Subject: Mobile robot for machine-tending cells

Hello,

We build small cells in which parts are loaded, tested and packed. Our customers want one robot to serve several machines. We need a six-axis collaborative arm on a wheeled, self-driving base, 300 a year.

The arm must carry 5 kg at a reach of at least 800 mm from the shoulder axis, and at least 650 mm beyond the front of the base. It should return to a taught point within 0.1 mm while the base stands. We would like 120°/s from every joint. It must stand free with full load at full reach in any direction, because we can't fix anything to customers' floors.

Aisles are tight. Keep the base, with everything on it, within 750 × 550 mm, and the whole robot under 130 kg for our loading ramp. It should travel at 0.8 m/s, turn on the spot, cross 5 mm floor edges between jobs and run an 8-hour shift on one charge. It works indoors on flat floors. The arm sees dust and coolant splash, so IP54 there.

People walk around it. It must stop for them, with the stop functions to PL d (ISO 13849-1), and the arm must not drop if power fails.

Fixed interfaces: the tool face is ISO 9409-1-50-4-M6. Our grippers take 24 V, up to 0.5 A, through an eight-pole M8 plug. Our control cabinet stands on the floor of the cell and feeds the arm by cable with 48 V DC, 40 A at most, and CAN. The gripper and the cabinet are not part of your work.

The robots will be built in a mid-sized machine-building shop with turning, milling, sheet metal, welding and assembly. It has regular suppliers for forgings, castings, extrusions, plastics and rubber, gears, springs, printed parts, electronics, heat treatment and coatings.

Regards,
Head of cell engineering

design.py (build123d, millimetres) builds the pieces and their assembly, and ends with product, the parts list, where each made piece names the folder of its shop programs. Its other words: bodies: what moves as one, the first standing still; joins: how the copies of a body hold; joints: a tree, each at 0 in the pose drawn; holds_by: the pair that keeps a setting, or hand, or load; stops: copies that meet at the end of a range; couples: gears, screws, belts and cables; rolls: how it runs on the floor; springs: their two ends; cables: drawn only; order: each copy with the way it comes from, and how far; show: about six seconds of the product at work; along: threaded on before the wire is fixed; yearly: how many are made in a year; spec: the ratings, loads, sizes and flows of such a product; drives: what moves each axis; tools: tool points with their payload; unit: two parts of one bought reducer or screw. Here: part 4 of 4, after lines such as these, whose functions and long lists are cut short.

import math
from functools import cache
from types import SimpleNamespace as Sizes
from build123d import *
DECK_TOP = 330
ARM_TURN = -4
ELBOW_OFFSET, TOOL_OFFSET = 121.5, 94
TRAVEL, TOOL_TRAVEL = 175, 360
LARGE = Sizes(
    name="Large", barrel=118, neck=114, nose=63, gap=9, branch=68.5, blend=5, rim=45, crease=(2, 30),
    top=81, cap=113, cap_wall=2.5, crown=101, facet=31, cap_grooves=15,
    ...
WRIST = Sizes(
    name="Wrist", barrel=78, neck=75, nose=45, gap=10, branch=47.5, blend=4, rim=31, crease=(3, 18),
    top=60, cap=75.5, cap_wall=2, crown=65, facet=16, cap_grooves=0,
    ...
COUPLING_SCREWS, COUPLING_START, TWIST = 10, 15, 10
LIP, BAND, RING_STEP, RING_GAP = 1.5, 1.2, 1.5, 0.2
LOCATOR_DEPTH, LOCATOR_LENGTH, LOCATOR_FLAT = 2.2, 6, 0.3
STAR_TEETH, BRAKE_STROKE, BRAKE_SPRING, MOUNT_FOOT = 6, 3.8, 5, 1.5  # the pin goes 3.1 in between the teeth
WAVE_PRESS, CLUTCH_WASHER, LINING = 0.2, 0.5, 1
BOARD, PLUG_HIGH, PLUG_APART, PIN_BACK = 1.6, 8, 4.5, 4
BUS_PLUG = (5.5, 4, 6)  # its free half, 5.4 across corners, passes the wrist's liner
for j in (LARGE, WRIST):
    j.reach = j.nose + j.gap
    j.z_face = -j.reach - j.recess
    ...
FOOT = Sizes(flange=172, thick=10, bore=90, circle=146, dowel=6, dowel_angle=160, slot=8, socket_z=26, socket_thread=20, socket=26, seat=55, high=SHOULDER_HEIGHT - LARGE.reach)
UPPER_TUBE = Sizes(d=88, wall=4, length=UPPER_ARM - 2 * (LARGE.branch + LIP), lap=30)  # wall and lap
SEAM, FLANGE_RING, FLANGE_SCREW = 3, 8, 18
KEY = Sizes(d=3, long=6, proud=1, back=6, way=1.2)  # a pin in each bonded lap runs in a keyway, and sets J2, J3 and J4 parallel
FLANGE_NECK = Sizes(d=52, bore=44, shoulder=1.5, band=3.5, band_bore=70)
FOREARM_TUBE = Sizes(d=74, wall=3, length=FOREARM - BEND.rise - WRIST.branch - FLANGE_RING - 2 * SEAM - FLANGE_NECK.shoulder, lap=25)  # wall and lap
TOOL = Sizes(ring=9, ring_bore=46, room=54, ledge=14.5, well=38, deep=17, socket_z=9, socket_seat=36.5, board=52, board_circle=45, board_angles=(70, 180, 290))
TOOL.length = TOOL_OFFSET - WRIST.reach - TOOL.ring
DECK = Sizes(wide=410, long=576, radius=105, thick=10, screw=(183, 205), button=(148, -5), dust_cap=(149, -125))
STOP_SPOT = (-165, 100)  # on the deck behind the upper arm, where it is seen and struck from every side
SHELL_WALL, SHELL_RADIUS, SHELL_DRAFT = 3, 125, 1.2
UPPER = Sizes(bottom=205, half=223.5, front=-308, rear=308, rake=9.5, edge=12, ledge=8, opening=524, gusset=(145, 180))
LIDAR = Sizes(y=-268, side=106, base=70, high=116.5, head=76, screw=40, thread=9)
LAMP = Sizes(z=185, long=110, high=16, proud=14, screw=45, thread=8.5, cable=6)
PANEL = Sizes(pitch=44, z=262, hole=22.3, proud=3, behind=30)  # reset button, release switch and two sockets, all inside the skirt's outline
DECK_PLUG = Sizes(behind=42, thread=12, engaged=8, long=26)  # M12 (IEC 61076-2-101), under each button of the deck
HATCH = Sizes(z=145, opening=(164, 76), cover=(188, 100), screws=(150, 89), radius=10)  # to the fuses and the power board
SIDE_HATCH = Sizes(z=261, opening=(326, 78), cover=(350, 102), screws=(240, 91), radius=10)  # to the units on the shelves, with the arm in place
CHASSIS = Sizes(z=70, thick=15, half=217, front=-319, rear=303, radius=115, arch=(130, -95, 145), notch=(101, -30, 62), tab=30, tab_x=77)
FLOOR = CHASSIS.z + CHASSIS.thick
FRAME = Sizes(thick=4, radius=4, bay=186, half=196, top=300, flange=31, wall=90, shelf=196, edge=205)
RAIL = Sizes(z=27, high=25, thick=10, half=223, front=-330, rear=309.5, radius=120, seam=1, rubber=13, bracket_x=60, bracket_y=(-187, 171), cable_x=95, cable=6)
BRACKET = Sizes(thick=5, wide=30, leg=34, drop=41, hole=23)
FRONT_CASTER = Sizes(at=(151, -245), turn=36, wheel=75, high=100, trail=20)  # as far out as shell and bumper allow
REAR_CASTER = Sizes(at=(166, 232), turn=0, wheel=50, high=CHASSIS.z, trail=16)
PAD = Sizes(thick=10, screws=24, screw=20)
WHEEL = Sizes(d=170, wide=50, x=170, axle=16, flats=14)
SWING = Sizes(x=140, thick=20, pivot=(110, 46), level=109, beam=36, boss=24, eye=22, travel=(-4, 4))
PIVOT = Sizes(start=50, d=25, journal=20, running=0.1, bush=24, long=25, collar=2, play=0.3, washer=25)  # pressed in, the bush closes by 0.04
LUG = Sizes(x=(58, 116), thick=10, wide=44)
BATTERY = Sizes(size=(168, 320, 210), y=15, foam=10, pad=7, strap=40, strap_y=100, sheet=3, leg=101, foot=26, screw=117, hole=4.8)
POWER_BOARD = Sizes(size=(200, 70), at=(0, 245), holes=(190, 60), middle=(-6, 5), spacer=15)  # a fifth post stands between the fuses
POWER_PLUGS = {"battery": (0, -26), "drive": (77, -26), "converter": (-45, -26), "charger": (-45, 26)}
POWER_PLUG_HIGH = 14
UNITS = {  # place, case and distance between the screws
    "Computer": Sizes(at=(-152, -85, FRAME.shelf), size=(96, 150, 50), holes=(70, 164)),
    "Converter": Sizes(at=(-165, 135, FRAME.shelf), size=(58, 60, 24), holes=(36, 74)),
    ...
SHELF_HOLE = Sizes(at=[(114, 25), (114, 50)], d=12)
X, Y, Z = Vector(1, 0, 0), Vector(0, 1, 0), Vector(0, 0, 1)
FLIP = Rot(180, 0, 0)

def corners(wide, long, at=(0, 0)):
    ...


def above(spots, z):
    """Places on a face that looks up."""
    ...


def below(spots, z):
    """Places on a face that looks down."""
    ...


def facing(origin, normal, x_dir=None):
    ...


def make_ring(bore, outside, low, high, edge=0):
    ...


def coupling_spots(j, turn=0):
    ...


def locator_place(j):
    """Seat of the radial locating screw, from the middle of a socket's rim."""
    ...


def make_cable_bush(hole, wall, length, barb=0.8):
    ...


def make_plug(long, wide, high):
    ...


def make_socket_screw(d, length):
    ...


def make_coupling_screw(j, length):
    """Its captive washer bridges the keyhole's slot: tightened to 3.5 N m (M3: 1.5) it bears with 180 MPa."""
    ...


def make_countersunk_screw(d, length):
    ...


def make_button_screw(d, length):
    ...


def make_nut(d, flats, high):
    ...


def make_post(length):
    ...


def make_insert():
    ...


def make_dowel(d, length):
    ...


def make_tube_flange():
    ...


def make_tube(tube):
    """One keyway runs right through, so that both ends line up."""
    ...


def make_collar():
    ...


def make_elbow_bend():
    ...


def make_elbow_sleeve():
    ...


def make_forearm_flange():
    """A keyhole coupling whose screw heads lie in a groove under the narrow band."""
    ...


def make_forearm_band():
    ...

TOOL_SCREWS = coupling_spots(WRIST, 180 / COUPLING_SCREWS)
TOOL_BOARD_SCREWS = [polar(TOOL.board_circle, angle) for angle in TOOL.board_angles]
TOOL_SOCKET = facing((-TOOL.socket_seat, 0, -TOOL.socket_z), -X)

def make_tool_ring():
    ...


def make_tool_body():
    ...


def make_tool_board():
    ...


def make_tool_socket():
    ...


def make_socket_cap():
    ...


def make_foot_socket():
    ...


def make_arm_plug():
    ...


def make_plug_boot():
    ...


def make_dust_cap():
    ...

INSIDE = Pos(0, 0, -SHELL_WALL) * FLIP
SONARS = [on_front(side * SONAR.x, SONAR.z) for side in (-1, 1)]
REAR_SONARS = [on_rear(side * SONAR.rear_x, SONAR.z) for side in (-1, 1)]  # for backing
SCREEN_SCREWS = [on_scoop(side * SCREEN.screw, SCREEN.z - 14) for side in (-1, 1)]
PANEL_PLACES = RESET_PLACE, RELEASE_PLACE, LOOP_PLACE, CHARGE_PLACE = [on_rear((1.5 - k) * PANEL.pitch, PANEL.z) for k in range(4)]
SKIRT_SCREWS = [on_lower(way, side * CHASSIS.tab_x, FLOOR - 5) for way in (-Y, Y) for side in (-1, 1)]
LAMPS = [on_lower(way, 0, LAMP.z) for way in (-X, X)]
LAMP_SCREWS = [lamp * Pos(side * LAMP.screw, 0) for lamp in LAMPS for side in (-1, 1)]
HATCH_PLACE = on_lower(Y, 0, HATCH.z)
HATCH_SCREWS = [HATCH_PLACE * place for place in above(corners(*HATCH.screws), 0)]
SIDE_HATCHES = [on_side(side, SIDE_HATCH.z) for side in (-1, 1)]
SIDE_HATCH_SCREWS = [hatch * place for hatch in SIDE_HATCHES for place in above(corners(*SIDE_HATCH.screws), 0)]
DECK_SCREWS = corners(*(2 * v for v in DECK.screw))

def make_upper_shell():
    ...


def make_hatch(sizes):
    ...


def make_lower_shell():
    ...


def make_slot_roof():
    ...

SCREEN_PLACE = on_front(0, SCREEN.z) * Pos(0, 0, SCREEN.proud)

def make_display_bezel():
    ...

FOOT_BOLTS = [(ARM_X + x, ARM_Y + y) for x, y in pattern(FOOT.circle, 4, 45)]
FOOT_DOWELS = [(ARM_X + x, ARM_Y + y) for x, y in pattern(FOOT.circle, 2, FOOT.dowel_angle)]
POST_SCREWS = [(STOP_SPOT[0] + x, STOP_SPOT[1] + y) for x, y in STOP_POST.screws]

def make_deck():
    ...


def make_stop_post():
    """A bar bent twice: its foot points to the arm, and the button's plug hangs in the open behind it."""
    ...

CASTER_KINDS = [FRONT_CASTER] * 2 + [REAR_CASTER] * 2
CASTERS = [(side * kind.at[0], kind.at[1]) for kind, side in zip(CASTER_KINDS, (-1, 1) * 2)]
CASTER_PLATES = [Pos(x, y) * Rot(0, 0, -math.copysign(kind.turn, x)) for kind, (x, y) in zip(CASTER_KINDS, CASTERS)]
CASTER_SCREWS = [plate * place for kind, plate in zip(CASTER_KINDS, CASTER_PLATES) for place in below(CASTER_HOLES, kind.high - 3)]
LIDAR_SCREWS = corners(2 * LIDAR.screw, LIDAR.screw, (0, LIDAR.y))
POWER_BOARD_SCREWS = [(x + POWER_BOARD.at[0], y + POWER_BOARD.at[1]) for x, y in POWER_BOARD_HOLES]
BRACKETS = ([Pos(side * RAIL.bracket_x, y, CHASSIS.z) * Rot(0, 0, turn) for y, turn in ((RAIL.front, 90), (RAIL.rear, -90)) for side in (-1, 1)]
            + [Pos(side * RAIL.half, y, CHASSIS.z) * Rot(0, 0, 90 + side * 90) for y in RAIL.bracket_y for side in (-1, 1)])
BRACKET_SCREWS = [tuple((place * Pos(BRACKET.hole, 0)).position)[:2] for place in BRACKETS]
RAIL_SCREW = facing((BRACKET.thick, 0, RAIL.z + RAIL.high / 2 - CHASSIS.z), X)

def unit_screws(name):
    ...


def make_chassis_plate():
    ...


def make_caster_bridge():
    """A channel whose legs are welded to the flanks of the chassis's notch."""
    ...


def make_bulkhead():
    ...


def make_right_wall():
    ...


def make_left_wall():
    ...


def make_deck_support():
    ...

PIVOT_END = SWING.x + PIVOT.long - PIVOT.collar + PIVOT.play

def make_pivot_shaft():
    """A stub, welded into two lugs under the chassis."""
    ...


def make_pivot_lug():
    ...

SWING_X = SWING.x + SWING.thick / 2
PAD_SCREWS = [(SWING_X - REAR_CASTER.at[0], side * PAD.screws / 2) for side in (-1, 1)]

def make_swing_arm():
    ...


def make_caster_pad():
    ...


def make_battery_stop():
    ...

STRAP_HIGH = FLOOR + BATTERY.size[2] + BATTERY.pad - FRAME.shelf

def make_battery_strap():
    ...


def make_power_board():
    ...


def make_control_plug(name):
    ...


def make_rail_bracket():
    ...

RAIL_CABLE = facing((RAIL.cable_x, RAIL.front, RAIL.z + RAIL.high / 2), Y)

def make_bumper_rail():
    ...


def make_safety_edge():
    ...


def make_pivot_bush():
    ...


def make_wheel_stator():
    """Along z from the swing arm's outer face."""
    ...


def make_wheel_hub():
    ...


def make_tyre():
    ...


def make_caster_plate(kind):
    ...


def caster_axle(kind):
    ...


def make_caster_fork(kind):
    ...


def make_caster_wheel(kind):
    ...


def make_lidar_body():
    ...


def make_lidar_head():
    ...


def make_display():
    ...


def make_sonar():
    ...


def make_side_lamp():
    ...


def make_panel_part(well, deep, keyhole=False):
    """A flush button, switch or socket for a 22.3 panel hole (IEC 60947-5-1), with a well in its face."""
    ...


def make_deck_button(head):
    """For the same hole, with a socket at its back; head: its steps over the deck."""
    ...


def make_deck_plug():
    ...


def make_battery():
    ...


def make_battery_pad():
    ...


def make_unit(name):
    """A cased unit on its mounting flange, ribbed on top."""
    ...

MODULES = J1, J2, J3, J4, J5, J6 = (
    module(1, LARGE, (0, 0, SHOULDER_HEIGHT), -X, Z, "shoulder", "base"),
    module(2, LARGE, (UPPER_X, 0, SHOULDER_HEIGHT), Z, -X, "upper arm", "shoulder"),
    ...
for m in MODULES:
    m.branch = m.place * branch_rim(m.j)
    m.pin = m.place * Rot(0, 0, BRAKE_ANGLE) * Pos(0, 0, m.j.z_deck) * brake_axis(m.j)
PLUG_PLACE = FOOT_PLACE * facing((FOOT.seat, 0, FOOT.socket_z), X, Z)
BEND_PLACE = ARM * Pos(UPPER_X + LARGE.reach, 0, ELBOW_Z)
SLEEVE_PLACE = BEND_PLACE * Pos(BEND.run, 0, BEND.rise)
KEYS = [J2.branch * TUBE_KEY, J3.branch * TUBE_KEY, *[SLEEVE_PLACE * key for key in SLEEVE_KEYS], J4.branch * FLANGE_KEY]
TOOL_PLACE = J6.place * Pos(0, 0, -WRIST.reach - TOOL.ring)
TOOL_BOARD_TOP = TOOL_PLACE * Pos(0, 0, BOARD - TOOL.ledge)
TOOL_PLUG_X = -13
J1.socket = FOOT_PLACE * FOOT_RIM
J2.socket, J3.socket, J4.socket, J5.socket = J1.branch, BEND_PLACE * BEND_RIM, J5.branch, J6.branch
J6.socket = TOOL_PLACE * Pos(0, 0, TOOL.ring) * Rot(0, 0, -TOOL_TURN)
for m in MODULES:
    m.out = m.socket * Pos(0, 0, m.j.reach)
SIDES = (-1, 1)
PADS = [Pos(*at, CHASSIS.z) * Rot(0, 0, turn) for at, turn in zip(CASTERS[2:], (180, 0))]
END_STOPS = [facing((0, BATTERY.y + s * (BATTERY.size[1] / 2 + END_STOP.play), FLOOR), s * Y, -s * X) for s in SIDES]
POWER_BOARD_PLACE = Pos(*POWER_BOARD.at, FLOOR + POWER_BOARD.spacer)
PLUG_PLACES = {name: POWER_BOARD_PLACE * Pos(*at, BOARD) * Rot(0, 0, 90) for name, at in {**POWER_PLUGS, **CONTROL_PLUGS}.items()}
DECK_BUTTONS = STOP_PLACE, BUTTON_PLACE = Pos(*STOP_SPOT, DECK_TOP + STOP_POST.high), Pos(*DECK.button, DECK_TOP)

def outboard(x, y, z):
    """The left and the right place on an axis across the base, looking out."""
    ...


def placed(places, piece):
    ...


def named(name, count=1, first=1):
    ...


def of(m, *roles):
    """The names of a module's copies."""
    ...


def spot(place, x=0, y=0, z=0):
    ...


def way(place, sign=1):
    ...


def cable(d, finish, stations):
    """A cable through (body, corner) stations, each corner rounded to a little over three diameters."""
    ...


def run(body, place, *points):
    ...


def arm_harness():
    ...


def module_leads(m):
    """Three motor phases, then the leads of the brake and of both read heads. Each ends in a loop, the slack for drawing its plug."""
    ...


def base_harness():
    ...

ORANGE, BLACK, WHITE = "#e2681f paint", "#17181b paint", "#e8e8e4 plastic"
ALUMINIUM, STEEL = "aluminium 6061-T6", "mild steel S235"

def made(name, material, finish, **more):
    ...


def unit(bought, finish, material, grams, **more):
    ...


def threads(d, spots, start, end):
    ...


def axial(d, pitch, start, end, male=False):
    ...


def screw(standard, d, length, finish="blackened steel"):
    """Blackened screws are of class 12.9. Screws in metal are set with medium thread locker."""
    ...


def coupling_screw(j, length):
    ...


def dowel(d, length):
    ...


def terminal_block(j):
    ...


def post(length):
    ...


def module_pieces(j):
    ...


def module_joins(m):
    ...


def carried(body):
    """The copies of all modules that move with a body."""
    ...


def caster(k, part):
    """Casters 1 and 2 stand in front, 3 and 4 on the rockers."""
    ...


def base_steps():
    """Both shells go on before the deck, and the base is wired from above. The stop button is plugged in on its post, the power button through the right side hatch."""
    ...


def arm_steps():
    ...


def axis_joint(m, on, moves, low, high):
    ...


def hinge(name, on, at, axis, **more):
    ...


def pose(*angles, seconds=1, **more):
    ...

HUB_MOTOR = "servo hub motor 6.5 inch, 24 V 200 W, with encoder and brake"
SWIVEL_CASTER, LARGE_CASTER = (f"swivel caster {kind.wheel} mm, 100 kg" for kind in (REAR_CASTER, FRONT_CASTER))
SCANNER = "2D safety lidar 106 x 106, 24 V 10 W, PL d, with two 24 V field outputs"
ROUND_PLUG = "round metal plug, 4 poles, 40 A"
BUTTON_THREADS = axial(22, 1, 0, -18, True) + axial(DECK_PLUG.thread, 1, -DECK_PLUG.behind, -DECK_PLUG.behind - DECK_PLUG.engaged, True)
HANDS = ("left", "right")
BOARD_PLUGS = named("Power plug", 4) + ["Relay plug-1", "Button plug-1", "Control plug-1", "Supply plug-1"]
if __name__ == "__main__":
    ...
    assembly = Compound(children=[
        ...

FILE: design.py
        *placed(above(FOOT_BOLTS, DECK_TOP + FOOT.thick), make_socket_screw(8, 20)),  # Foot bolt
        *placed(above(FOOT_DOWELS, DECK_TOP - DECK.thick + 1), make_dowel(FOOT.dowel, 16)),  # Foot dowel
        PLUG_PLACE * make_foot_socket(),  # Foot socket-1
        PLUG_PLACE * make_arm_plug(),  # Arm plug-1
        PLUG_PLACE * make_plug_boot(),  # Plug boot-1
        Pos(*DECK.dust_cap, DECK_TOP) * make_dust_cap(),  # Dust cap-1
        *placed([J2.branch, J3.branch], make_tube_flange()),  # Tube flange
        *placed([J2.branch, J3.branch], make_collar()),  # Collar
        J2.branch * Pos(0, 0, LIP) * make_tube(UPPER_TUBE),  # Upper arm tube-1
        *placed([m.branch * p for m in (J2, J3) for p in above(coupling_spots(LARGE), LIP)], make_coupling_screw(LARGE, LARGE.bolt_length)),  # Tube screw
        *placed([m.branch * locator_place(LARGE) for m in (J2, J3)], make_socket_screw(LARGE.locator, LOCATOR_LENGTH)),  # Tube locating screw
        BEND_PLACE * make_elbow_bend(),  # Elbow bend-1
        SLEEVE_PLACE * make_elbow_sleeve(),  # Elbow sleeve-1
        SLEEVE_PLACE * Pos(0, 0, SEAM) * make_tube(FOREARM_TUBE),  # Forearm tube-1
        J4.branch * Pos(0, 0, FLANGE_RING + (SEAM - FLANGE_NECK.band) / 2) * make_forearm_band(),  # Forearm band-1
        J4.branch * make_forearm_flange(),  # Forearm flange-1
        *placed([p * FLIP for p in KEYS], make_dowel(KEY.d, KEY.long)),  # Key pin
        *placed([J4.branch * p for p in above(coupling_spots(WRIST), FLANGE_RING)], make_coupling_screw(WRIST, FLANGE_SCREW)),  # Flange screw
        J4.branch * locator_place(WRIST) * make_socket_screw(WRIST.locator, LOCATOR_LENGTH),  # Flange locating screw-1
        J6.socket * make_tool_ring(),  # Tool ring-1
        *placed([J6.socket * p for p in above(TOOL_SCREWS, -WRIST.recess - 0.04)], make_countersunk_screw(2.5, 10)),  # Tool ring screw
        TOOL_PLACE * make_tool_body(),  # Tool body-1
        TOOL_PLACE * Pos(0, 0, -TOOL.ledge) * make_tool_board(),  # Tool board-1
        *placed([TOOL_BOARD_TOP * p for p in above(TOOL_BOARD_SCREWS, 0)], make_socket_screw(2, 5)),  # Tool board screw
        TOOL_BOARD_TOP * Pos(0, -PLUG_APART) * Rot(0, 0, 90) * make_plug(8, 7, PLUG_HIGH),  # Tool power plug-1
        TOOL_BOARD_TOP * Pos(0, PLUG_APART) * Rot(0, 0, 90) * make_plug(*BUS_PLUG),  # Tool bus plug-1
        TOOL_BOARD_TOP * Pos(TOOL_PLUG_X, 0) * make_plug(14, 5, PLUG_HIGH),  # Tool signal plug-1
        TOOL_PLACE * TOOL_SOCKET * make_tool_socket(),  # Tool socket-1
        TOOL_PLACE * TOOL_SOCKET * make_socket_cap(),  # Socket cap-1
        Pos(0, 0, DECK_TOP - DECK.thick) * make_deck(),  # Deck-1
        Pos(*STOP_SPOT, DECK_TOP) * make_stop_post(),  # Stop post-1
        *placed(above(POST_SCREWS, DECK_TOP + DECK.thick), make_socket_screw(6, 20)),  # Stop post screw
        Pos(*STOP_SPOT, DECK_TOP) * make_cable_bush(PANEL.hole, 1.3, DECK.thick),  # Post grommet-1
        *placed(above(DECK_SCREWS, DECK_TOP), make_button_screw(6, 20)),  # Deck screw
        make_upper_shell(),  # Upper shell-1
        Pos(0, 0, UPPER.bottom) * make_slot_roof(),  # Slot roof-1
        SCREEN_PLACE * make_display_bezel(),  # Display bezel-1
        SCREEN_PLACE * make_display(),  # Display-1
        *placed([p * FLIP for p in SCREEN_SCREWS], make_insert()),  # Bezel insert
        *placed([p * INSIDE for p in SCREEN_SCREWS], make_button_screw(3, 8)),  # Bezel screw
        *placed([p * INSIDE for p in SONARS + REAR_SONARS], make_sonar()),  # Ultrasonic sensor
        RESET_PLACE * make_panel_part(17, 0.5),  # Reset button-1
        RELEASE_PLACE * make_panel_part(14, 0.5, keyhole=True),  # Release switch-1
        LOOP_PLACE * make_panel_part(14, 10),  # Stop loop socket-1
        CHARGE_PLACE * make_panel_part(17, 14),  # Charging socket-1
        STOP_PLACE * make_deck_button([(29, 0, 10, 0, 1), (18, 10, 16), (40, 16, 28, 1, 4)]),  # Stop button-1
        BUTTON_PLACE * make_deck_button([(30, 0, 6, 0, 2), (20, 6, 10, 0, 1)]),  # Power button-1
        *placed([p * Pos(0, 0, -DECK_PLUG.behind) for p in DECK_BUTTONS], make_deck_plug()),  # Deck plug
        *placed([p * INSIDE for p in PANEL_PLACES] + [p * Pos(0, 0, -DECK.thick) * FLIP for p in DECK_BUTTONS], make_nut(22, 27, 4)),  # Panel nut
        make_lower_shell(),  # Lower shell-1
        *placed(SKIRT_SCREWS, make_button_screw(3, 8)),  # Skirt screw
        *placed(LAMPS, make_side_lamp()),  # Side lamp
        *placed([p * INSIDE for p in LAMP_SCREWS], make_button_screw(3, 10)),  # Lamp screw
        HATCH_PLACE * make_hatch(HATCH),  # Hatch-1
        *placed(SIDE_HATCHES, make_hatch(SIDE_HATCH)),  # Side hatch
        *placed(HATCH_SCREWS + SIDE_HATCH_SCREWS, make_insert()),  # Hatch insert
        *placed([p * Pos(0, 0, SHELL_WALL) for p in HATCH_SCREWS + SIDE_HATCH_SCREWS], make_button_screw(3, 6)),  # Hatch screw
        Pos(0, LIDAR.y, FLOOR) * make_lidar_body(),  # Lidar body-1
        Pos(0, LIDAR.y, FLOOR) * make_lidar_head(),  # Lidar head-1
        *placed(below(LIDAR_SCREWS, CHASSIS.z), make_socket_screw(5, 20)),  # Lidar screw
        make_bumper_rail(),  # Bumper rail-1
        make_safety_edge(),  # Safety edge-1
        RAIL_CABLE * make_cable_bush(RAIL.cable, 1.4, RAIL.thick - 1, 0),  # Rail grommet-1
        *placed(BRACKETS, make_rail_bracket()),  # Rail bracket
        *placed([p * RAIL_SCREW for p in BRACKETS], make_socket_screw(5, 12)),  # Rail screw
        *placed(below(BRACKET_SCREWS, CHASSIS.z - BRACKET.thick), make_socket_screw(5, 12)),  # Bracket screw
        make_chassis_plate(),  # Chassis plate-1
        *placed(CASTER_PLATES[:2], make_caster_bridge()),  # Caster bridge
        *placed([Rot(0, 0, 180), Pos()], make_bulkhead()),  # Bulkhead
        make_left_wall(),  # Left wall-1
        make_right_wall(),  # Right wall-1
        *placed(above([(s * x, y) for s in SIDES for x, y in SHELF_HOLE.at], FRAME.shelf), make_cable_bush(SHELF_HOLE.d, 1.3, FRAME.thick)),  # Grommet
        *placed(above(DECK_SCREWS, FRAME.top), make_deck_support()),  # Deck support
        *placed(END_STOPS, make_battery_stop()),  # Battery stop
        *placed([facing((s * (x + LUG.thick / 2) - LUG.thick / 2, *SWING.pivot), X, Y) for s in SIDES for x in LUG.x], make_pivot_lug()),  # Pivot lug
        *placed(outboard(0, *SWING.pivot), make_pivot_shaft()),  # Pivot shaft
        *placed([facing((s * SWING_X - SWING.thick / 2, 0, 0), X, Y) for s in SIDES], make_swing_arm()),  # Swing arm
        *placed(outboard(SWING.x, *SWING.pivot), make_pivot_bush()),  # Pivot bush
        *placed(outboard(PIVOT_END, *SWING.pivot), make_ring(6.4, PIVOT.washer, 0, 2)),  # Pivot washer
        *placed(outboard(PIVOT_END + 2, *SWING.pivot), make_socket_screw(6, 12)),  # Pivot screw
        *placed(PADS, make_caster_pad()),  # Caster pad
        *placed([pad * p for pad in PADS for p in below(PAD_SCREWS, 0.12)], make_countersunk_screw(6, PAD.screw)),  # Pad screw
        *placed(outboard(SWING.x + SWING.thick, 0, WHEEL.d / 2), make_wheel_stator()),  # Wheel stator
        *placed(outboard(WHEEL.x, 0, WHEEL.d / 2), make_wheel_hub()),  # Wheel hub
        *placed(outboard(WHEEL.x, 0, WHEEL.d / 2), make_tyre()),  # Tyre
        *placed(outboard(SWING.x - 8, 0, WHEEL.d / 2), make_nut(WHEEL.axle, 24, 8)),  # Axle nut
        *placed(CASTER_PLATES[:2], make_caster_plate(FRONT_CASTER)),  # Front caster plate
        *placed(above(CASTERS[:2], 0), make_caster_fork(FRONT_CASTER)),  # Front caster fork
        *placed([p * caster_axle(FRONT_CASTER) for p in above(CASTERS[:2], 0)], make_caster_wheel(FRONT_CASTER)),  # Front caster wheel
        *placed(CASTER_PLATES[2:], make_caster_plate(REAR_CASTER)),  # Caster plate
        *placed(above(CASTERS[2:], 0), make_caster_fork(REAR_CASTER)),  # Caster fork
        *placed([p * caster_axle(REAR_CASTER) for p in above(CASTERS[2:], 0)], make_caster_wheel(REAR_CASTER)),  # Caster wheel
        *placed(CASTER_SCREWS, make_button_screw(6, 12)),  # Caster screw
        Pos(0, BATTERY.y, FLOOR) * make_battery(),  # Battery-1
        Pos(0, BATTERY.strap_y, FRAME.shelf + STRAP_HIGH - BATTERY.foam) * make_battery_pad(),  # Battery pad-1
        Pos(0, BATTERY.strap_y, FRAME.shelf) * make_battery_strap(),  # Battery strap-1
        *placed(above([(s * BATTERY.screw, BATTERY.strap_y) for s in SIDES], FRAME.shelf + BATTERY.sheet), make_socket_screw(4, 8)),  # Strap screw
        Pos(UNITS["Computer"].at) * make_unit("Computer"),  # Computer-1
        Pos(UNITS["Converter"].at) * make_unit("Converter"),  # Converter-1
        Pos(UNITS["Wheel drive"].at) * make_unit("Wheel drive"),  # Wheel drive-1
        Pos(UNITS["Safety relay"].at) * make_unit("Safety relay"),  # Safety relay-1
        Pos(UNITS["Inertial sensor"].at) * make_unit("Inertial sensor"),  # Inertial sensor-1
        *placed([p for name in UNITS for p in above(unit_screws(name), UNITS[name].at[2] + 2)], make_socket_screw(4, 6)),  # Unit screw
        POWER_BOARD_PLACE * make_power_board(),  # Power board-1
        *placed(above(POWER_BOARD_SCREWS, FLOOR), make_post(POWER_BOARD.spacer)),  # Power board spacer
        *placed(above(POWER_BOARD_SCREWS, FLOOR + POWER_BOARD.spacer + BOARD), make_button_screw(3, 6)),  # Power board screw
        *placed([PLUG_PLACES[name] for name in POWER_PLUGS], make_plug(16, 10, POWER_PLUG_HIGH)),  # Power plug
        PLUG_PLACES["relay"] * make_control_plug("relay"),  # Relay plug-1
        PLUG_PLACES["button"] * make_control_plug("button"),  # Button plug-1
        PLUG_PLACES["lamps"] * make_control_plug("lamps"),  # Control plug-1
        PLUG_PLACES["supply"] * make_control_plug("supply"),  # Supply plug-1
    ])

product = {
    "name": "Six-axis cobot arm on a mobile base",
    "yearly": 300,
    "pieces": {
        **module_pieces(LARGE), **module_pieces(WRIST), "Large fused terminal": terminal_block(WRIST),
        **made("Foot", ALUMINIUM, BLACK), **made("Tube flange", ALUMINIUM, "aluminium"), **made("Upper arm tube", ALUMINIUM, ORANGE), **made("Collar", "TPE", "#17181b plastic"),
        **made("Elbow bend", "aluminium A356", ORANGE), **made("Elbow sleeve", ALUMINIUM, BLACK), **made("Forearm tube", ALUMINIUM, ORANGE),
        **made("Forearm flange", ALUMINIUM, ORANGE), **made("Forearm band", "rubber NBR", "black rubber"),
        **made("Tool ring", ALUMINIUM, BLACK), **made("Tool body", ALUMINIUM, BLACK), **made("Tool board", "FR4", "green plastic"),
        **made("Upper shell", "ABS", WHITE), **made("Lower shell", "ABS", WHITE), **made("Slot roof", "ABS", WHITE), **made("Hatch", "ABS", WHITE), **made("Side hatch", "ABS", WHITE),
        **made("Caster bridge", STEEL, "dark grey paint"), **made("Display bezel", "PA12", WHITE),
        **made("Deck", STEEL, "#101216 paint"), **made("Stop post", STEEL, "#101216 paint"), **made("Chassis plate", STEEL, "dark grey paint"), **made("Bulkhead", STEEL, "dark grey paint"),
        **made("Left wall", STEEL, "dark grey paint"), **made("Right wall", STEEL, "dark grey paint"), **made("Deck support", STEEL, "dark grey paint"),
        **made("Pivot shaft", "structural steel S355", "dark grey paint"), **made("Swing arm", STEEL, "zinc steel"), **made("Caster pad", STEEL, "zinc steel"),
        **made("Pivot lug", STEEL, "dark grey paint"), **made("Battery stop", STEEL, "dark grey paint"), **made("Battery strap", STEEL, "zinc steel"), **made("Rail bracket", STEEL, "zinc steel"),
        **made("Bumper rail", "aluminium 6063-T6", "aluminium"), **made("Battery pad", "foam", "black rubber"), **made("Power board", "FR4", "green plastic"),
        "Foot bolt": screw("ISO4762", 8, 20), "Foot dowel": dowel(FOOT.dowel, 16), "Key pin": dowel(KEY.d, KEY.long),
        "Tube screw": coupling_screw(LARGE, LARGE.bolt_length), "Tube locating screw": screw("ISO4762", LARGE.locator, LOCATOR_LENGTH),
        "Flange screw": coupling_screw(WRIST, FLANGE_SCREW), "Flange locating screw": screw("ISO4762", WRIST.locator, LOCATOR_LENGTH),
        "Tool ring screw": screw("ISO10642", 2.5, 10, "stainless steel"), "Tool board screw": screw("ISO4762", 2, 5, "stainless steel"),
        "Tool power plug": unit("latching connector, 2 poles, 3.5 mm, socket and plug", "white plastic", "PA6", 1),
        "Tool bus plug": unit("latching connector, black, 2 poles, 1.5 mm, socket and plug", "black plastic", "PA6", 0.2),
        "Tool signal plug": unit("latching connector, 8 poles, 1.5 mm, socket and plug", "white plastic", "PA6", 1),
        "Tool socket": unit("panel socket M8, 8 poles, 2 A", "nickel", "brass C360", 6, threads=axial(8, 1, 0, -9, True) + axial(8, 1, 2, 9, True)),
        "Socket cap": unit("knurled protective cap M8", "aluminium", ALUMINIUM, 2, threads=axial(8, 1, 2, 10)),
        "Foot socket": unit("round panel socket M20, 4 poles, 40 A", BLACK, "zinc", 60, threads=axial(FOOT.socket_thread, 1.5, 0, -11, True) + axial(22, 1, 28, 38, True)),
        "Arm plug": unit(ROUND_PLUG, "chrome", "zinc", 110, threads=axial(22, 1, 28, 39)), "Plug boot": unit(ROUND_PLUG, "black rubber", "rubber", 8),
        "Dust cap": unit("dust cap for round socket, with tether", "chrome", "zinc", 15),
        "Deck screw": screw("ISO7380", 6, 20, "stainless steel"), "Stop post screw": screw("ISO4762", 6, 20), "Skirt screw": screw("ISO7380", 3, 8, "stainless steel"),
        "Hatch screw": screw("ISO7380", 3, 6, "stainless steel"), "Hatch insert": {"bought": "INSERT M3x4"},
        "Lamp screw": screw("ISO7380", 3, 10, "zinc steel"), "Bezel screw": screw("ISO7380", 3, 8, "zinc steel"), "Bezel insert": {"bought": "INSERT M3x4"},
        "Caster screw": screw("ISO7380", 6, 12, "zinc steel"), "Lidar screw": screw("ISO4762", 5, 20), "Unit screw": screw("ISO4762", 4, 6), "Strap screw": screw("ISO4762", 4, 8),
        "Rail screw": screw("ISO4762", 5, 12), "Bracket screw": screw("ISO4762", 5, 12), "Pad screw": screw("ISO10642", 6, PAD.screw, "zinc steel"), "Pivot screw": screw("ISO4762", 6, 12),
        "Power board screw": screw("ISO7380", 3, 6, "zinc steel"), "Power board spacer": post(POWER_BOARD.spacer),
        "Pivot washer": unit("washer 6.4 x 25 x 2", "zinc steel", STEEL, 7), "Pivot bush": unit("flanged bush 20 x 24 x 25", "bronze", "phosphor bronze", 33),
        "Wheel stator": unit(HUB_MOTOR, "steel", "steel C45", 1700, threads=axial(WHEEL.axle, 1.5, -SWING.thick + 2, -SWING.thick - 10, True)),
        "Wheel hub": unit(HUB_MOTOR, "aluminium", "aluminium A380", 1200), "Tyre": unit(HUB_MOTOR, "black rubber", "rubber NR", 450),
        "Rail grommet": unit("cable sleeve for a 6 mm hole", "black rubber", "rubber EPDM", 0.3), "Post grommet": unit("grommet for a 22.3 mm hole in 10 mm plate", "black rubber", "rubber EPDM", 1.4), "Grommet": unit("grommet for a 12 mm hole", "black rubber", "rubber EPDM", 0.4), "Axle nut": {"bought": "ISO4035 M16x1.5"},
        "Caster plate": unit(SWIVEL_CASTER, "zinc steel", STEEL, 120), "Caster fork": unit(SWIVEL_CASTER, "zinc steel", STEEL, 100), "Caster wheel": unit(SWIVEL_CASTER, "dark grey plastic", "PA6", 55),
        "Front caster plate": unit(LARGE_CASTER, "zinc steel", STEEL, 120), "Front caster fork": unit(LARGE_CASTER, "zinc steel", STEEL, 120),
        "Front caster wheel": unit(LARGE_CASTER, "dark grey plastic", "PA6", 115),
        "Battery": unit("LiFePO4 battery pack 24 V 100 Ah with protection and thermistor", "#2a4a8a plastic", "ABS", 20000),
        "Computer": unit("fanless navigation computer 12 V 25 W", "dark grey paint", ALUMINIUM, 900),
        "Converter": unit("DC converter 24 V to 12 V, 8 A", "aluminium", ALUMINIUM, 180),
        "Wheel drive": unit("two-axis servo drive 24 V, 2 x 15 A, CAN, with its own supply for logic and brakes, quick stop, safe reverse creep, brake release input and safe torque off", BLACK, ALUMINIUM, 430),
        "Safety relay": unit("configurable safety relay 24 V, two channels, PL d, with edge, scanner, override and monitored reset inputs, feedback loop, and instant and delayed outputs",
                             "yellow plastic", "PA6", 200),
        "Inertial sensor": unit("inertial sensor, 6 axes, USB", "#b02020 paint", ALUMINIUM, 30),
        "Power plug": unit("power connector, 2 poles, 7.62 mm, 30 A, socket and plug, each with its own coding key", "#6fbf73 plastic", "PA6", 8),
        "Control plug": unit("control connector, 4 poles, 3.5 mm, socket and plug", "#6fbf73 plastic", "PA6", 4),
        "Supply plug": unit("control connector, 5 poles, 3.5 mm, socket and plug", "#6fbf73 plastic", "PA6", 5),
        "Relay plug": unit("control connector, 6 poles, 3.5 mm, socket and plug", "#6fbf73 plastic", "PA6", 6),
        "Button plug": unit("control connector, 2 poles, 3.5 mm, 8 A, socket and plug", "#6fbf73 plastic", "PA6", 2),
        "Lidar body": unit(SCANNER, BLACK, "aluminium A380", 600, threads=threads(5, corners(2 * LIDAR.screw, LIDAR.screw), 0, LIDAR.thread)), "Lidar head": unit(SCANNER, "#e01820 plastic", "PC", 200),
        "Safety edge": unit("pressure-sensitive safety edge 27 x 13, 8.2 kilohm, cut to length", "black rubber", "rubber EPDM", 640),
        "Display": unit("colour display 4.3 inch, USB 5 V 1 W", "#f4f8ff plastic", "glass", 45),
        "Ultrasonic sensor": unit("ultrasonic ranging module 5 V, RS-485", BLACK, ALUMINIUM, 11),
        "Side lamp": unit("blue LED light bar 24 V 2 W", "#2030ff plastic", "PC", 25, threads=threads(3, [(-LAMP.screw, 0), (LAMP.screw, 0)], 0, LAMP.thread)),
        "Stop button": unit("emergency stop button 22 mm, two NC contacts, M12 socket", "red plastic", "PA6", 45, threads=BUTTON_THREADS),
        "Reset button": unit("flush push button 22 mm, blue, 24 V, one NO contact", "#1f4fc0 plastic", "PA6", 25, threads=axial(22, 1, 0, -18, True)),
        "Release switch": unit("flush key switch 22 mm, 24 V, three positions: back out (spring return), run, push", "nickel", "zinc", 50, threads=axial(22, 1, 0, -18, True)),
        "Deck plug": unit("cable plug M12, 4 poles, 12 A, keyed", "black plastic", "PA6", 10, threads=axial(DECK_PLUG.thread, 1, 0, -DECK_PLUG.engaged - 1)),
        "Charging socket": unit("panel socket 22 mm for the charger, 2 poles, 20 A", "black plastic", "PA6", 25, threads=axial(22, 1, 0, -18, True)),
        "Stop loop socket": unit("panel socket 22 mm for the stop loop, 12 poles, 2 A", "black plastic", "PA6", 20, threads=axial(22, 1, 0, -18, True)),
        "Power button": unit("latching push button switch 22 mm, 24 V 5 A, M12 socket", "#3a3d42 paint", "stainless steel 304", 35, threads=BUTTON_THREADS),
        "Panel nut": unit("panel nut M22 x 1", "nickel", "brass C360", 7, threads=axial(22, 1, 0, 4)),
    },
    "bodies": {
        "base": ["Chassis plate-1"],
        "shoulder": carried("shoulder"),
        "upper arm": carried("upper arm") + ["Upper arm tube-1"] + named("Tube flange", 2) + named("Key pin", 2) + named("Collar", 2)
                     + named("Tube screw", 2 * COUPLING_SCREWS) + named("Tube locating screw", 2),
        "forearm": carried("forearm") + named("Flange screw", COUPLING_SCREWS) + named("Key pin", 3, 3)
                   + [f"{name}-1" for name in ("Elbow bend", "Elbow sleeve", "Forearm tube", "Forearm flange", "Forearm band", "Flange locating screw")],
        "wrist 1": carried("wrist 1"),
        "wrist 2": carried("wrist 2"),
        "tool end": carried("tool end") + named("Tool ring screw", COUPLING_SCREWS) + named("Tool board screw", 3) + ["Socket cap-1"]
                    + [f"Tool {name}-1" for name in ("ring", "body", "board", "socket", "power plug", "bus plug", "signal plug")],
        **{body: carried(body) for m in MODULES for body in (m.rotor, m.star, m.brake)},
        **{f"{hand} suspension": [f"{name}-{k}" for name in ("Swing arm", "Pivot bush", "Wheel stator", "Axle nut", "Caster pad")] + named("Pad screw", 2, 2 * k - 1)
                                 + [caster(k + 2, "plate")] + named("Caster screw", 4, 4 * k + 5) for k, hand in enumerate(HANDS, 1)},
        **{f"{hand} wheel": [f"Wheel hub-{k}", f"Tyre-{k}"] for k, hand in enumerate(HANDS, 1)},
        **{f"caster {part} {k}": [caster(k, part)] for k in range(1, 5) for part in ("fork", "wheel")},
    },

    "joins": [
        *[join for m in MODULES for join in module_joins(m)],
        # laps bonded with structural epoxy
        *[[end, "Upper arm tube-1", "glue"] for end in named("Tube flange", 2)], ["Elbow sleeve-1", "Elbow bend-1", "glue"], ["Elbow sleeve-1", "Forearm tube-1", "glue"], ["Forearm flange-1", "Forearm tube-1", "glue"],
        *[[collar, "Upper arm tube-1", "press"] for collar in named("Collar", 2)],  # soft, and slid back along the tube for the spanner
        *[[f"Tool {name} plug-1", "Tool board-1", "solder"] for name in ("power", "bus", "signal")],
        *[[plug, "Power board-1", "solder"] for plug in BOARD_PLUGS],
        # MIG fillet welds
        *[[wall, other, "weld"] for wall in ("Left wall-1", "Right wall-1") for other in ("Chassis plate-1", "Bulkhead-1", "Bulkhead-2")],
        *[[copy, "Chassis plate-1", "weld"] for copy in named("Pivot lug", 4) + named("Caster bridge", 2) + named("Battery stop", 2)],
        *[[f"Pivot shaft-{k // 2 + 1}", lug, "weld"] for k, lug in enumerate(named("Pivot lug", 4))],
        *[[bulkhead, "Chassis plate-1", "weld"] for bulkhead in named("Bulkhead", 2)], *[[f"Deck support-{k + 1}", f"Bulkhead-{k // 2 + 1}", "weld"] for k in range(4)],
        # in reamed or bored seats
        *[[f"Pivot bush-{k}", f"Swing arm-{k}", "press"] for k in (1, 2)], *[[pin, "Deck-1", "press"] for pin in named("Foot dowel", 2)],
        *[[f"Key pin-{k}", lap, "press"] for k, lap in enumerate((*named("Tube flange", 2), "Elbow sleeve-1", "Elbow sleeve-1", "Forearm flange-1"), 1)],
        # knurled inserts, melted in
        *[[insert, "Display bezel-1", "press"] for insert in named("Bezel insert", 2)], *[[insert, "Lower shell-1", "press"] for insert in named("Hatch insert", 4)],
        *[[insert, "Upper shell-1", "press"] for insert in named("Hatch insert", len(SIDE_HATCH_SCREWS), 5)],
        ["Display-1", "Display bezel-1", "glue"], ["Rail grommet-1", "Bumper rail-1", "press"], ["Post grommet-1", "Deck-1", "press"],
        *[[copy, "Upper shell-1", "glue"] for copy in named("Ultrasonic sensor", 4) + ["Slot roof-1"]], ["Safety edge-1", "Bumper rail-1", "glue"],
        *[[grommet, "Left wall-1" if k < 2 else "Right wall-1", "press"] for k, grommet in enumerate(named("Grommet", 4))],
        ["Battery-1", "Chassis plate-1", "rests"],  # between walls and end stops, pressed down by the strap's pad with 300 N
        ["Battery pad-1", "Battery strap-1", "glue"], ["Dust cap-1", "Deck-1", "rests"],
    ],
    "joints": [
        axis_joint(J1, "base", "shoulder", -TRAVEL - ARM_TURN, TRAVEL - ARM_TURN),
        axis_joint(J2, "shoulder", "upper arm", -TRAVEL, TRAVEL),  # the joint's own range; the controller keeps the links off the deck, the stop post and each other
        *[axis_joint(m, m.housing, m.output, -TRAVEL, TRAVEL) for m in (J3, J4, J5)],
        axis_joint(J6, "wrist 2", "tool end", -TOOL_TRAVEL, TOOL_TRAVEL),
        *[hinge(m.rotor, m.housing, m.place.position, way(m.place)) for m in MODULES],
        *[hinge(m.star, m.rotor, m.place.position, way(m.place), holds_by=of(m, "friction washer", "brake star")[1:]) for m in MODULES],
        # Drawn released: the coil holds the pin back only while it has current
        *[{**hinge(m.brake, m.housing, m.pin.position, way(m.pin, -1)), "type": "slide", "range": [0, BRAKE_STROKE], "holds_by": of(m, "brake solenoid", "brake pin")} for m in MODULES],
        *[hinge(f"{hand} suspension", "base", (s * SWING_X, *SWING.pivot), X, range=list(SWING.travel), holds_by="load") for s, hand in zip(SIDES, HANDS)],
        *[hinge(f"{hand} wheel", f"{hand} suspension", (s * (WHEEL.x + WHEEL.wide / 2), 0, WHEEL.d / 2), X) for s, hand in zip(SIDES, HANDS)],
        *[hinge(f"caster fork {k}", on, (*at, kind.high - 11), Z) for k, (at, kind, on) in enumerate(zip(CASTERS, CASTER_KINDS, ("base", "base", "left suspension", "right suspension")), 1)],
        *[hinge(f"caster wheel {k}", f"caster fork {k}", spot(Pos(*at) * caster_axle(kind)), X) for k, (at, kind) in enumerate(zip(CASTERS, CASTER_KINDS), 1)],
    ],
    "stops": [{"joint": f"{hand} suspension", "at": end, "between": [f"Swing arm-{k}", stop]}
              for k, hand in enumerate(HANDS, 1) for end, stop in zip(SWING.travel, ("Chassis plate-1", "Bulkhead-2"))],
    "springs": [{"copy": of(m, "brake spring")[0], "from": [m.brake, spot(m.pin, z=m.j.coil[0] - BRAKE_SPRING)], "to": [m.housing, spot(m.pin, z=m.j.coil[0])]} for m in MODULES]
               + [{"copy": of(m, "wave spring")[0], "from": [m.star, spot(m.place, z=m.j.z_wave)], "to": [m.rotor, spot(m.place, z=m.j.z_clip - CLUTCH_WASHER)]} for m in MODULES],
    # J1 and J2 stand on their outputs, so their rotors turn the way the joint does.
    "couples": [{"follows": m.rotor, "drive": m.name, "ratio": m.j.ratio if m in (J1, J2) else -m.j.ratio, "between": of(m, "wave generator", "flexspline"), "unit": True} for m in MODULES],
    # The motor's torque, times the ratio, at 80% efficiency; the hub motors drive their wheels directly.
    # The size 25 gear allows 140 N m on average and 217 at repeated peaks (its life is rated at 87); the size 17 allows 39 and 54.
    "drives": [
        *[{"joint": m.name, "by": of(m, "stator", "rotor"), "rated": 130, "peak": 207, "speed": 150, "brake": True} for m in (J1, J2, J3)],
        *[{"joint": m.name, "by": of(m, "stator", "rotor"), "rated": 24, "peak": 34, "speed": 180, "brake": True} for m in (J4, J5, J6)],
        *[{"joint": f"{hand} wheel", "by": [f"Wheel stator-{k}", f"Wheel hub-{k}"], "rated": 8, "peak": 20, "speed": 680, "brake": True} for k, hand in enumerate(HANDS, 1)],
    ],
    # 5 kg at full reach load J2 with 111 N m, or 117 with their centre 100 beyond the tool face. Its brake is set to slip at 168 to 175.
    # The chassis is held down by 173 N m rearward, about the rocker pivots, and by 180 or more to the sides. On this base the controller holds J2
    # to 45 degrees a second and stops it at 6 rad/s2, which asks 90 N m of that; a power failure at 90 would rock the base by up to 1.5 degrees, and it would settle back.
    # Each tyre carries 170 N or more with the arm upright, but the far one much less with the load at full reach:
    # there J1 is held to 30 degrees a second and 0.3 rad/s2, and the base stays put.
    # It drives with the arm folded over the deck (J2 32, J3 113). So it climbs a 7 mm edge from rest and a 10 mm sill at 0.2 m/s,
    # and brakes from 1 m/s in 0.24 m, inside the lidar's field; backward and docking it makes 0.15 m/s.
    "tools": [{"on": "Tool body-1", "at": spot(J6.place, z=-TOOL_OFFSET), "payload_kg": 5}],
    "rolls": {"along": [0, -1, 0], "wheels": [[f"{hand} wheel", f"Tyre-{k}"] for k, hand in enumerate(HANDS, 1)] + [[f"caster wheel {k}", caster(k, "wheel")] for k in range(1, 5)]},
    # Arm, 48 V, 4 A mean, 33 A with all six motors at their rating, and limited to 40 A by the cabinet, through the foot's plug.
    #   Red and black and blue and white (CAN) run foot, J1 ... J6, tool board: 4 mm2 to J3, and from a 10 A fuse on J3's board 0.75 mm2 for the wrist's 9 A.
    #   They twist inside each standing liner, and draw on a loop over the board. The tool board ends the bus.
    # Two step-down converters on each drive board make 12 V, 0.3 A for its gate drivers and 3.3 V, 0.15 A for processor and encoders.
    #   Its bridge feeds the motor (15 A peak, wrist 3 A, measured both ways) by three phase leads; a low-side switch feeds the brake
    #   solenoid, and two serial inputs read the motor and output heads, each by a grey lead. Without 48 V the brake pins spring into their stars.
    # The tool board makes 24 V, 0.5 A and 3.3 V, and serves the M8 socket: supply, four digital lines, two analogue inputs.
    # Base, 24 V, 25 A peak, from the battery through the power board's fuses (drive 30 A, controls 5 A, charger 15 A), behind the rear hatch.
    #   The power button switches the converter, the side lamps, the safety relay and, by the supply plug (red), the lidar and the wheel drive's logic and brakes.
    #   The safety relay closes the board's two contactors, the second half a second later, when a resistor has charged the wheel drive's bridges.
    #   An orange cable to each hub motor carries phases, encoder and brake.
    # Base, 12 V, 8 A, from the converter to the computer, which reads the lidar (green), and supplies and reads display, ultrasonic and inertial sensors (grey).
    # Stop circuit (yellow). The stop loop socket carries three pairs of channels: safeguard stop and emergency stop to the cabinet, and the pendant's stop button from it.
    #   Protective stop, by the lidar's two field outputs: wheels and arm ramp down on their motors and stand watched. The arm's 48 V stays on, so the
    #   processors and the tool stay live and the brake pins stay drawn. Work goes on when the field is clear.
    #   Emergency stop, by stop button or safety edge: the same ramp, and half a second later the delayed outputs drop safe torque off, both contactors
    #   and the arm's 48 V, so the pins fall into standing stars. Only the reset button (blue) re-arms it, and only if both mirror contacts report open.
    #   Release switch: held at "back out" it mutes the lidar, never the edge or the stop button, and the drive creeps backward at 0.05 m/s with the arm off.
    #   At "push" the contactors stay open and the hub brakes lift, so that the base rolls by hand, also when its edge is pressed.
    # The base's cables are tied to the frame and the arm's to the cap posts; ties are left out, and a cable of several cores is one line
    "cables": [
        *arm_harness(), *[lead for m in MODULES for lead in module_leads(m)], *base_harness(),
        cable(2.5, "grey plastic", run("tool end", TOOL_PLACE, (9 - TOOL.socket_seat, 0, -TOOL.socket_z), (TOOL_PLUG_X - 2.5, 0, -TOOL.socket_z))),
        cable(1.5, "steel", run("base", Pos(*DECK.dust_cap, DECK_TOP), (0, -3, 11), (-5, -25, 13)) + run("base", PLUG_PLACE, (0, -FOOT.socket / 2, 26))),  # the dust cap's tether
    ],
    "order": base_steps() + arm_steps(),
    "show": [
        pose(-25, -20, -70, 0, -90, 0, roll=400, seconds=1.6),
        pose(-25, -50, -85, -45, -90, 90),
        pose(-25, -10, -80, 0, -90, 90, seconds=1.4),
        pose(178, 5, -100, -5, -90, -90, seconds=1.5),
        pose(178, -10, -135, -55, -90, -90, seconds=0.8),
        pose(0, 0, 0, 0, 0, 0, roll=0, seconds=1.6),
    ],
    "spec": {"grams": 104000, "mates": [["Tool body-1", "PCD 50"]]},
}
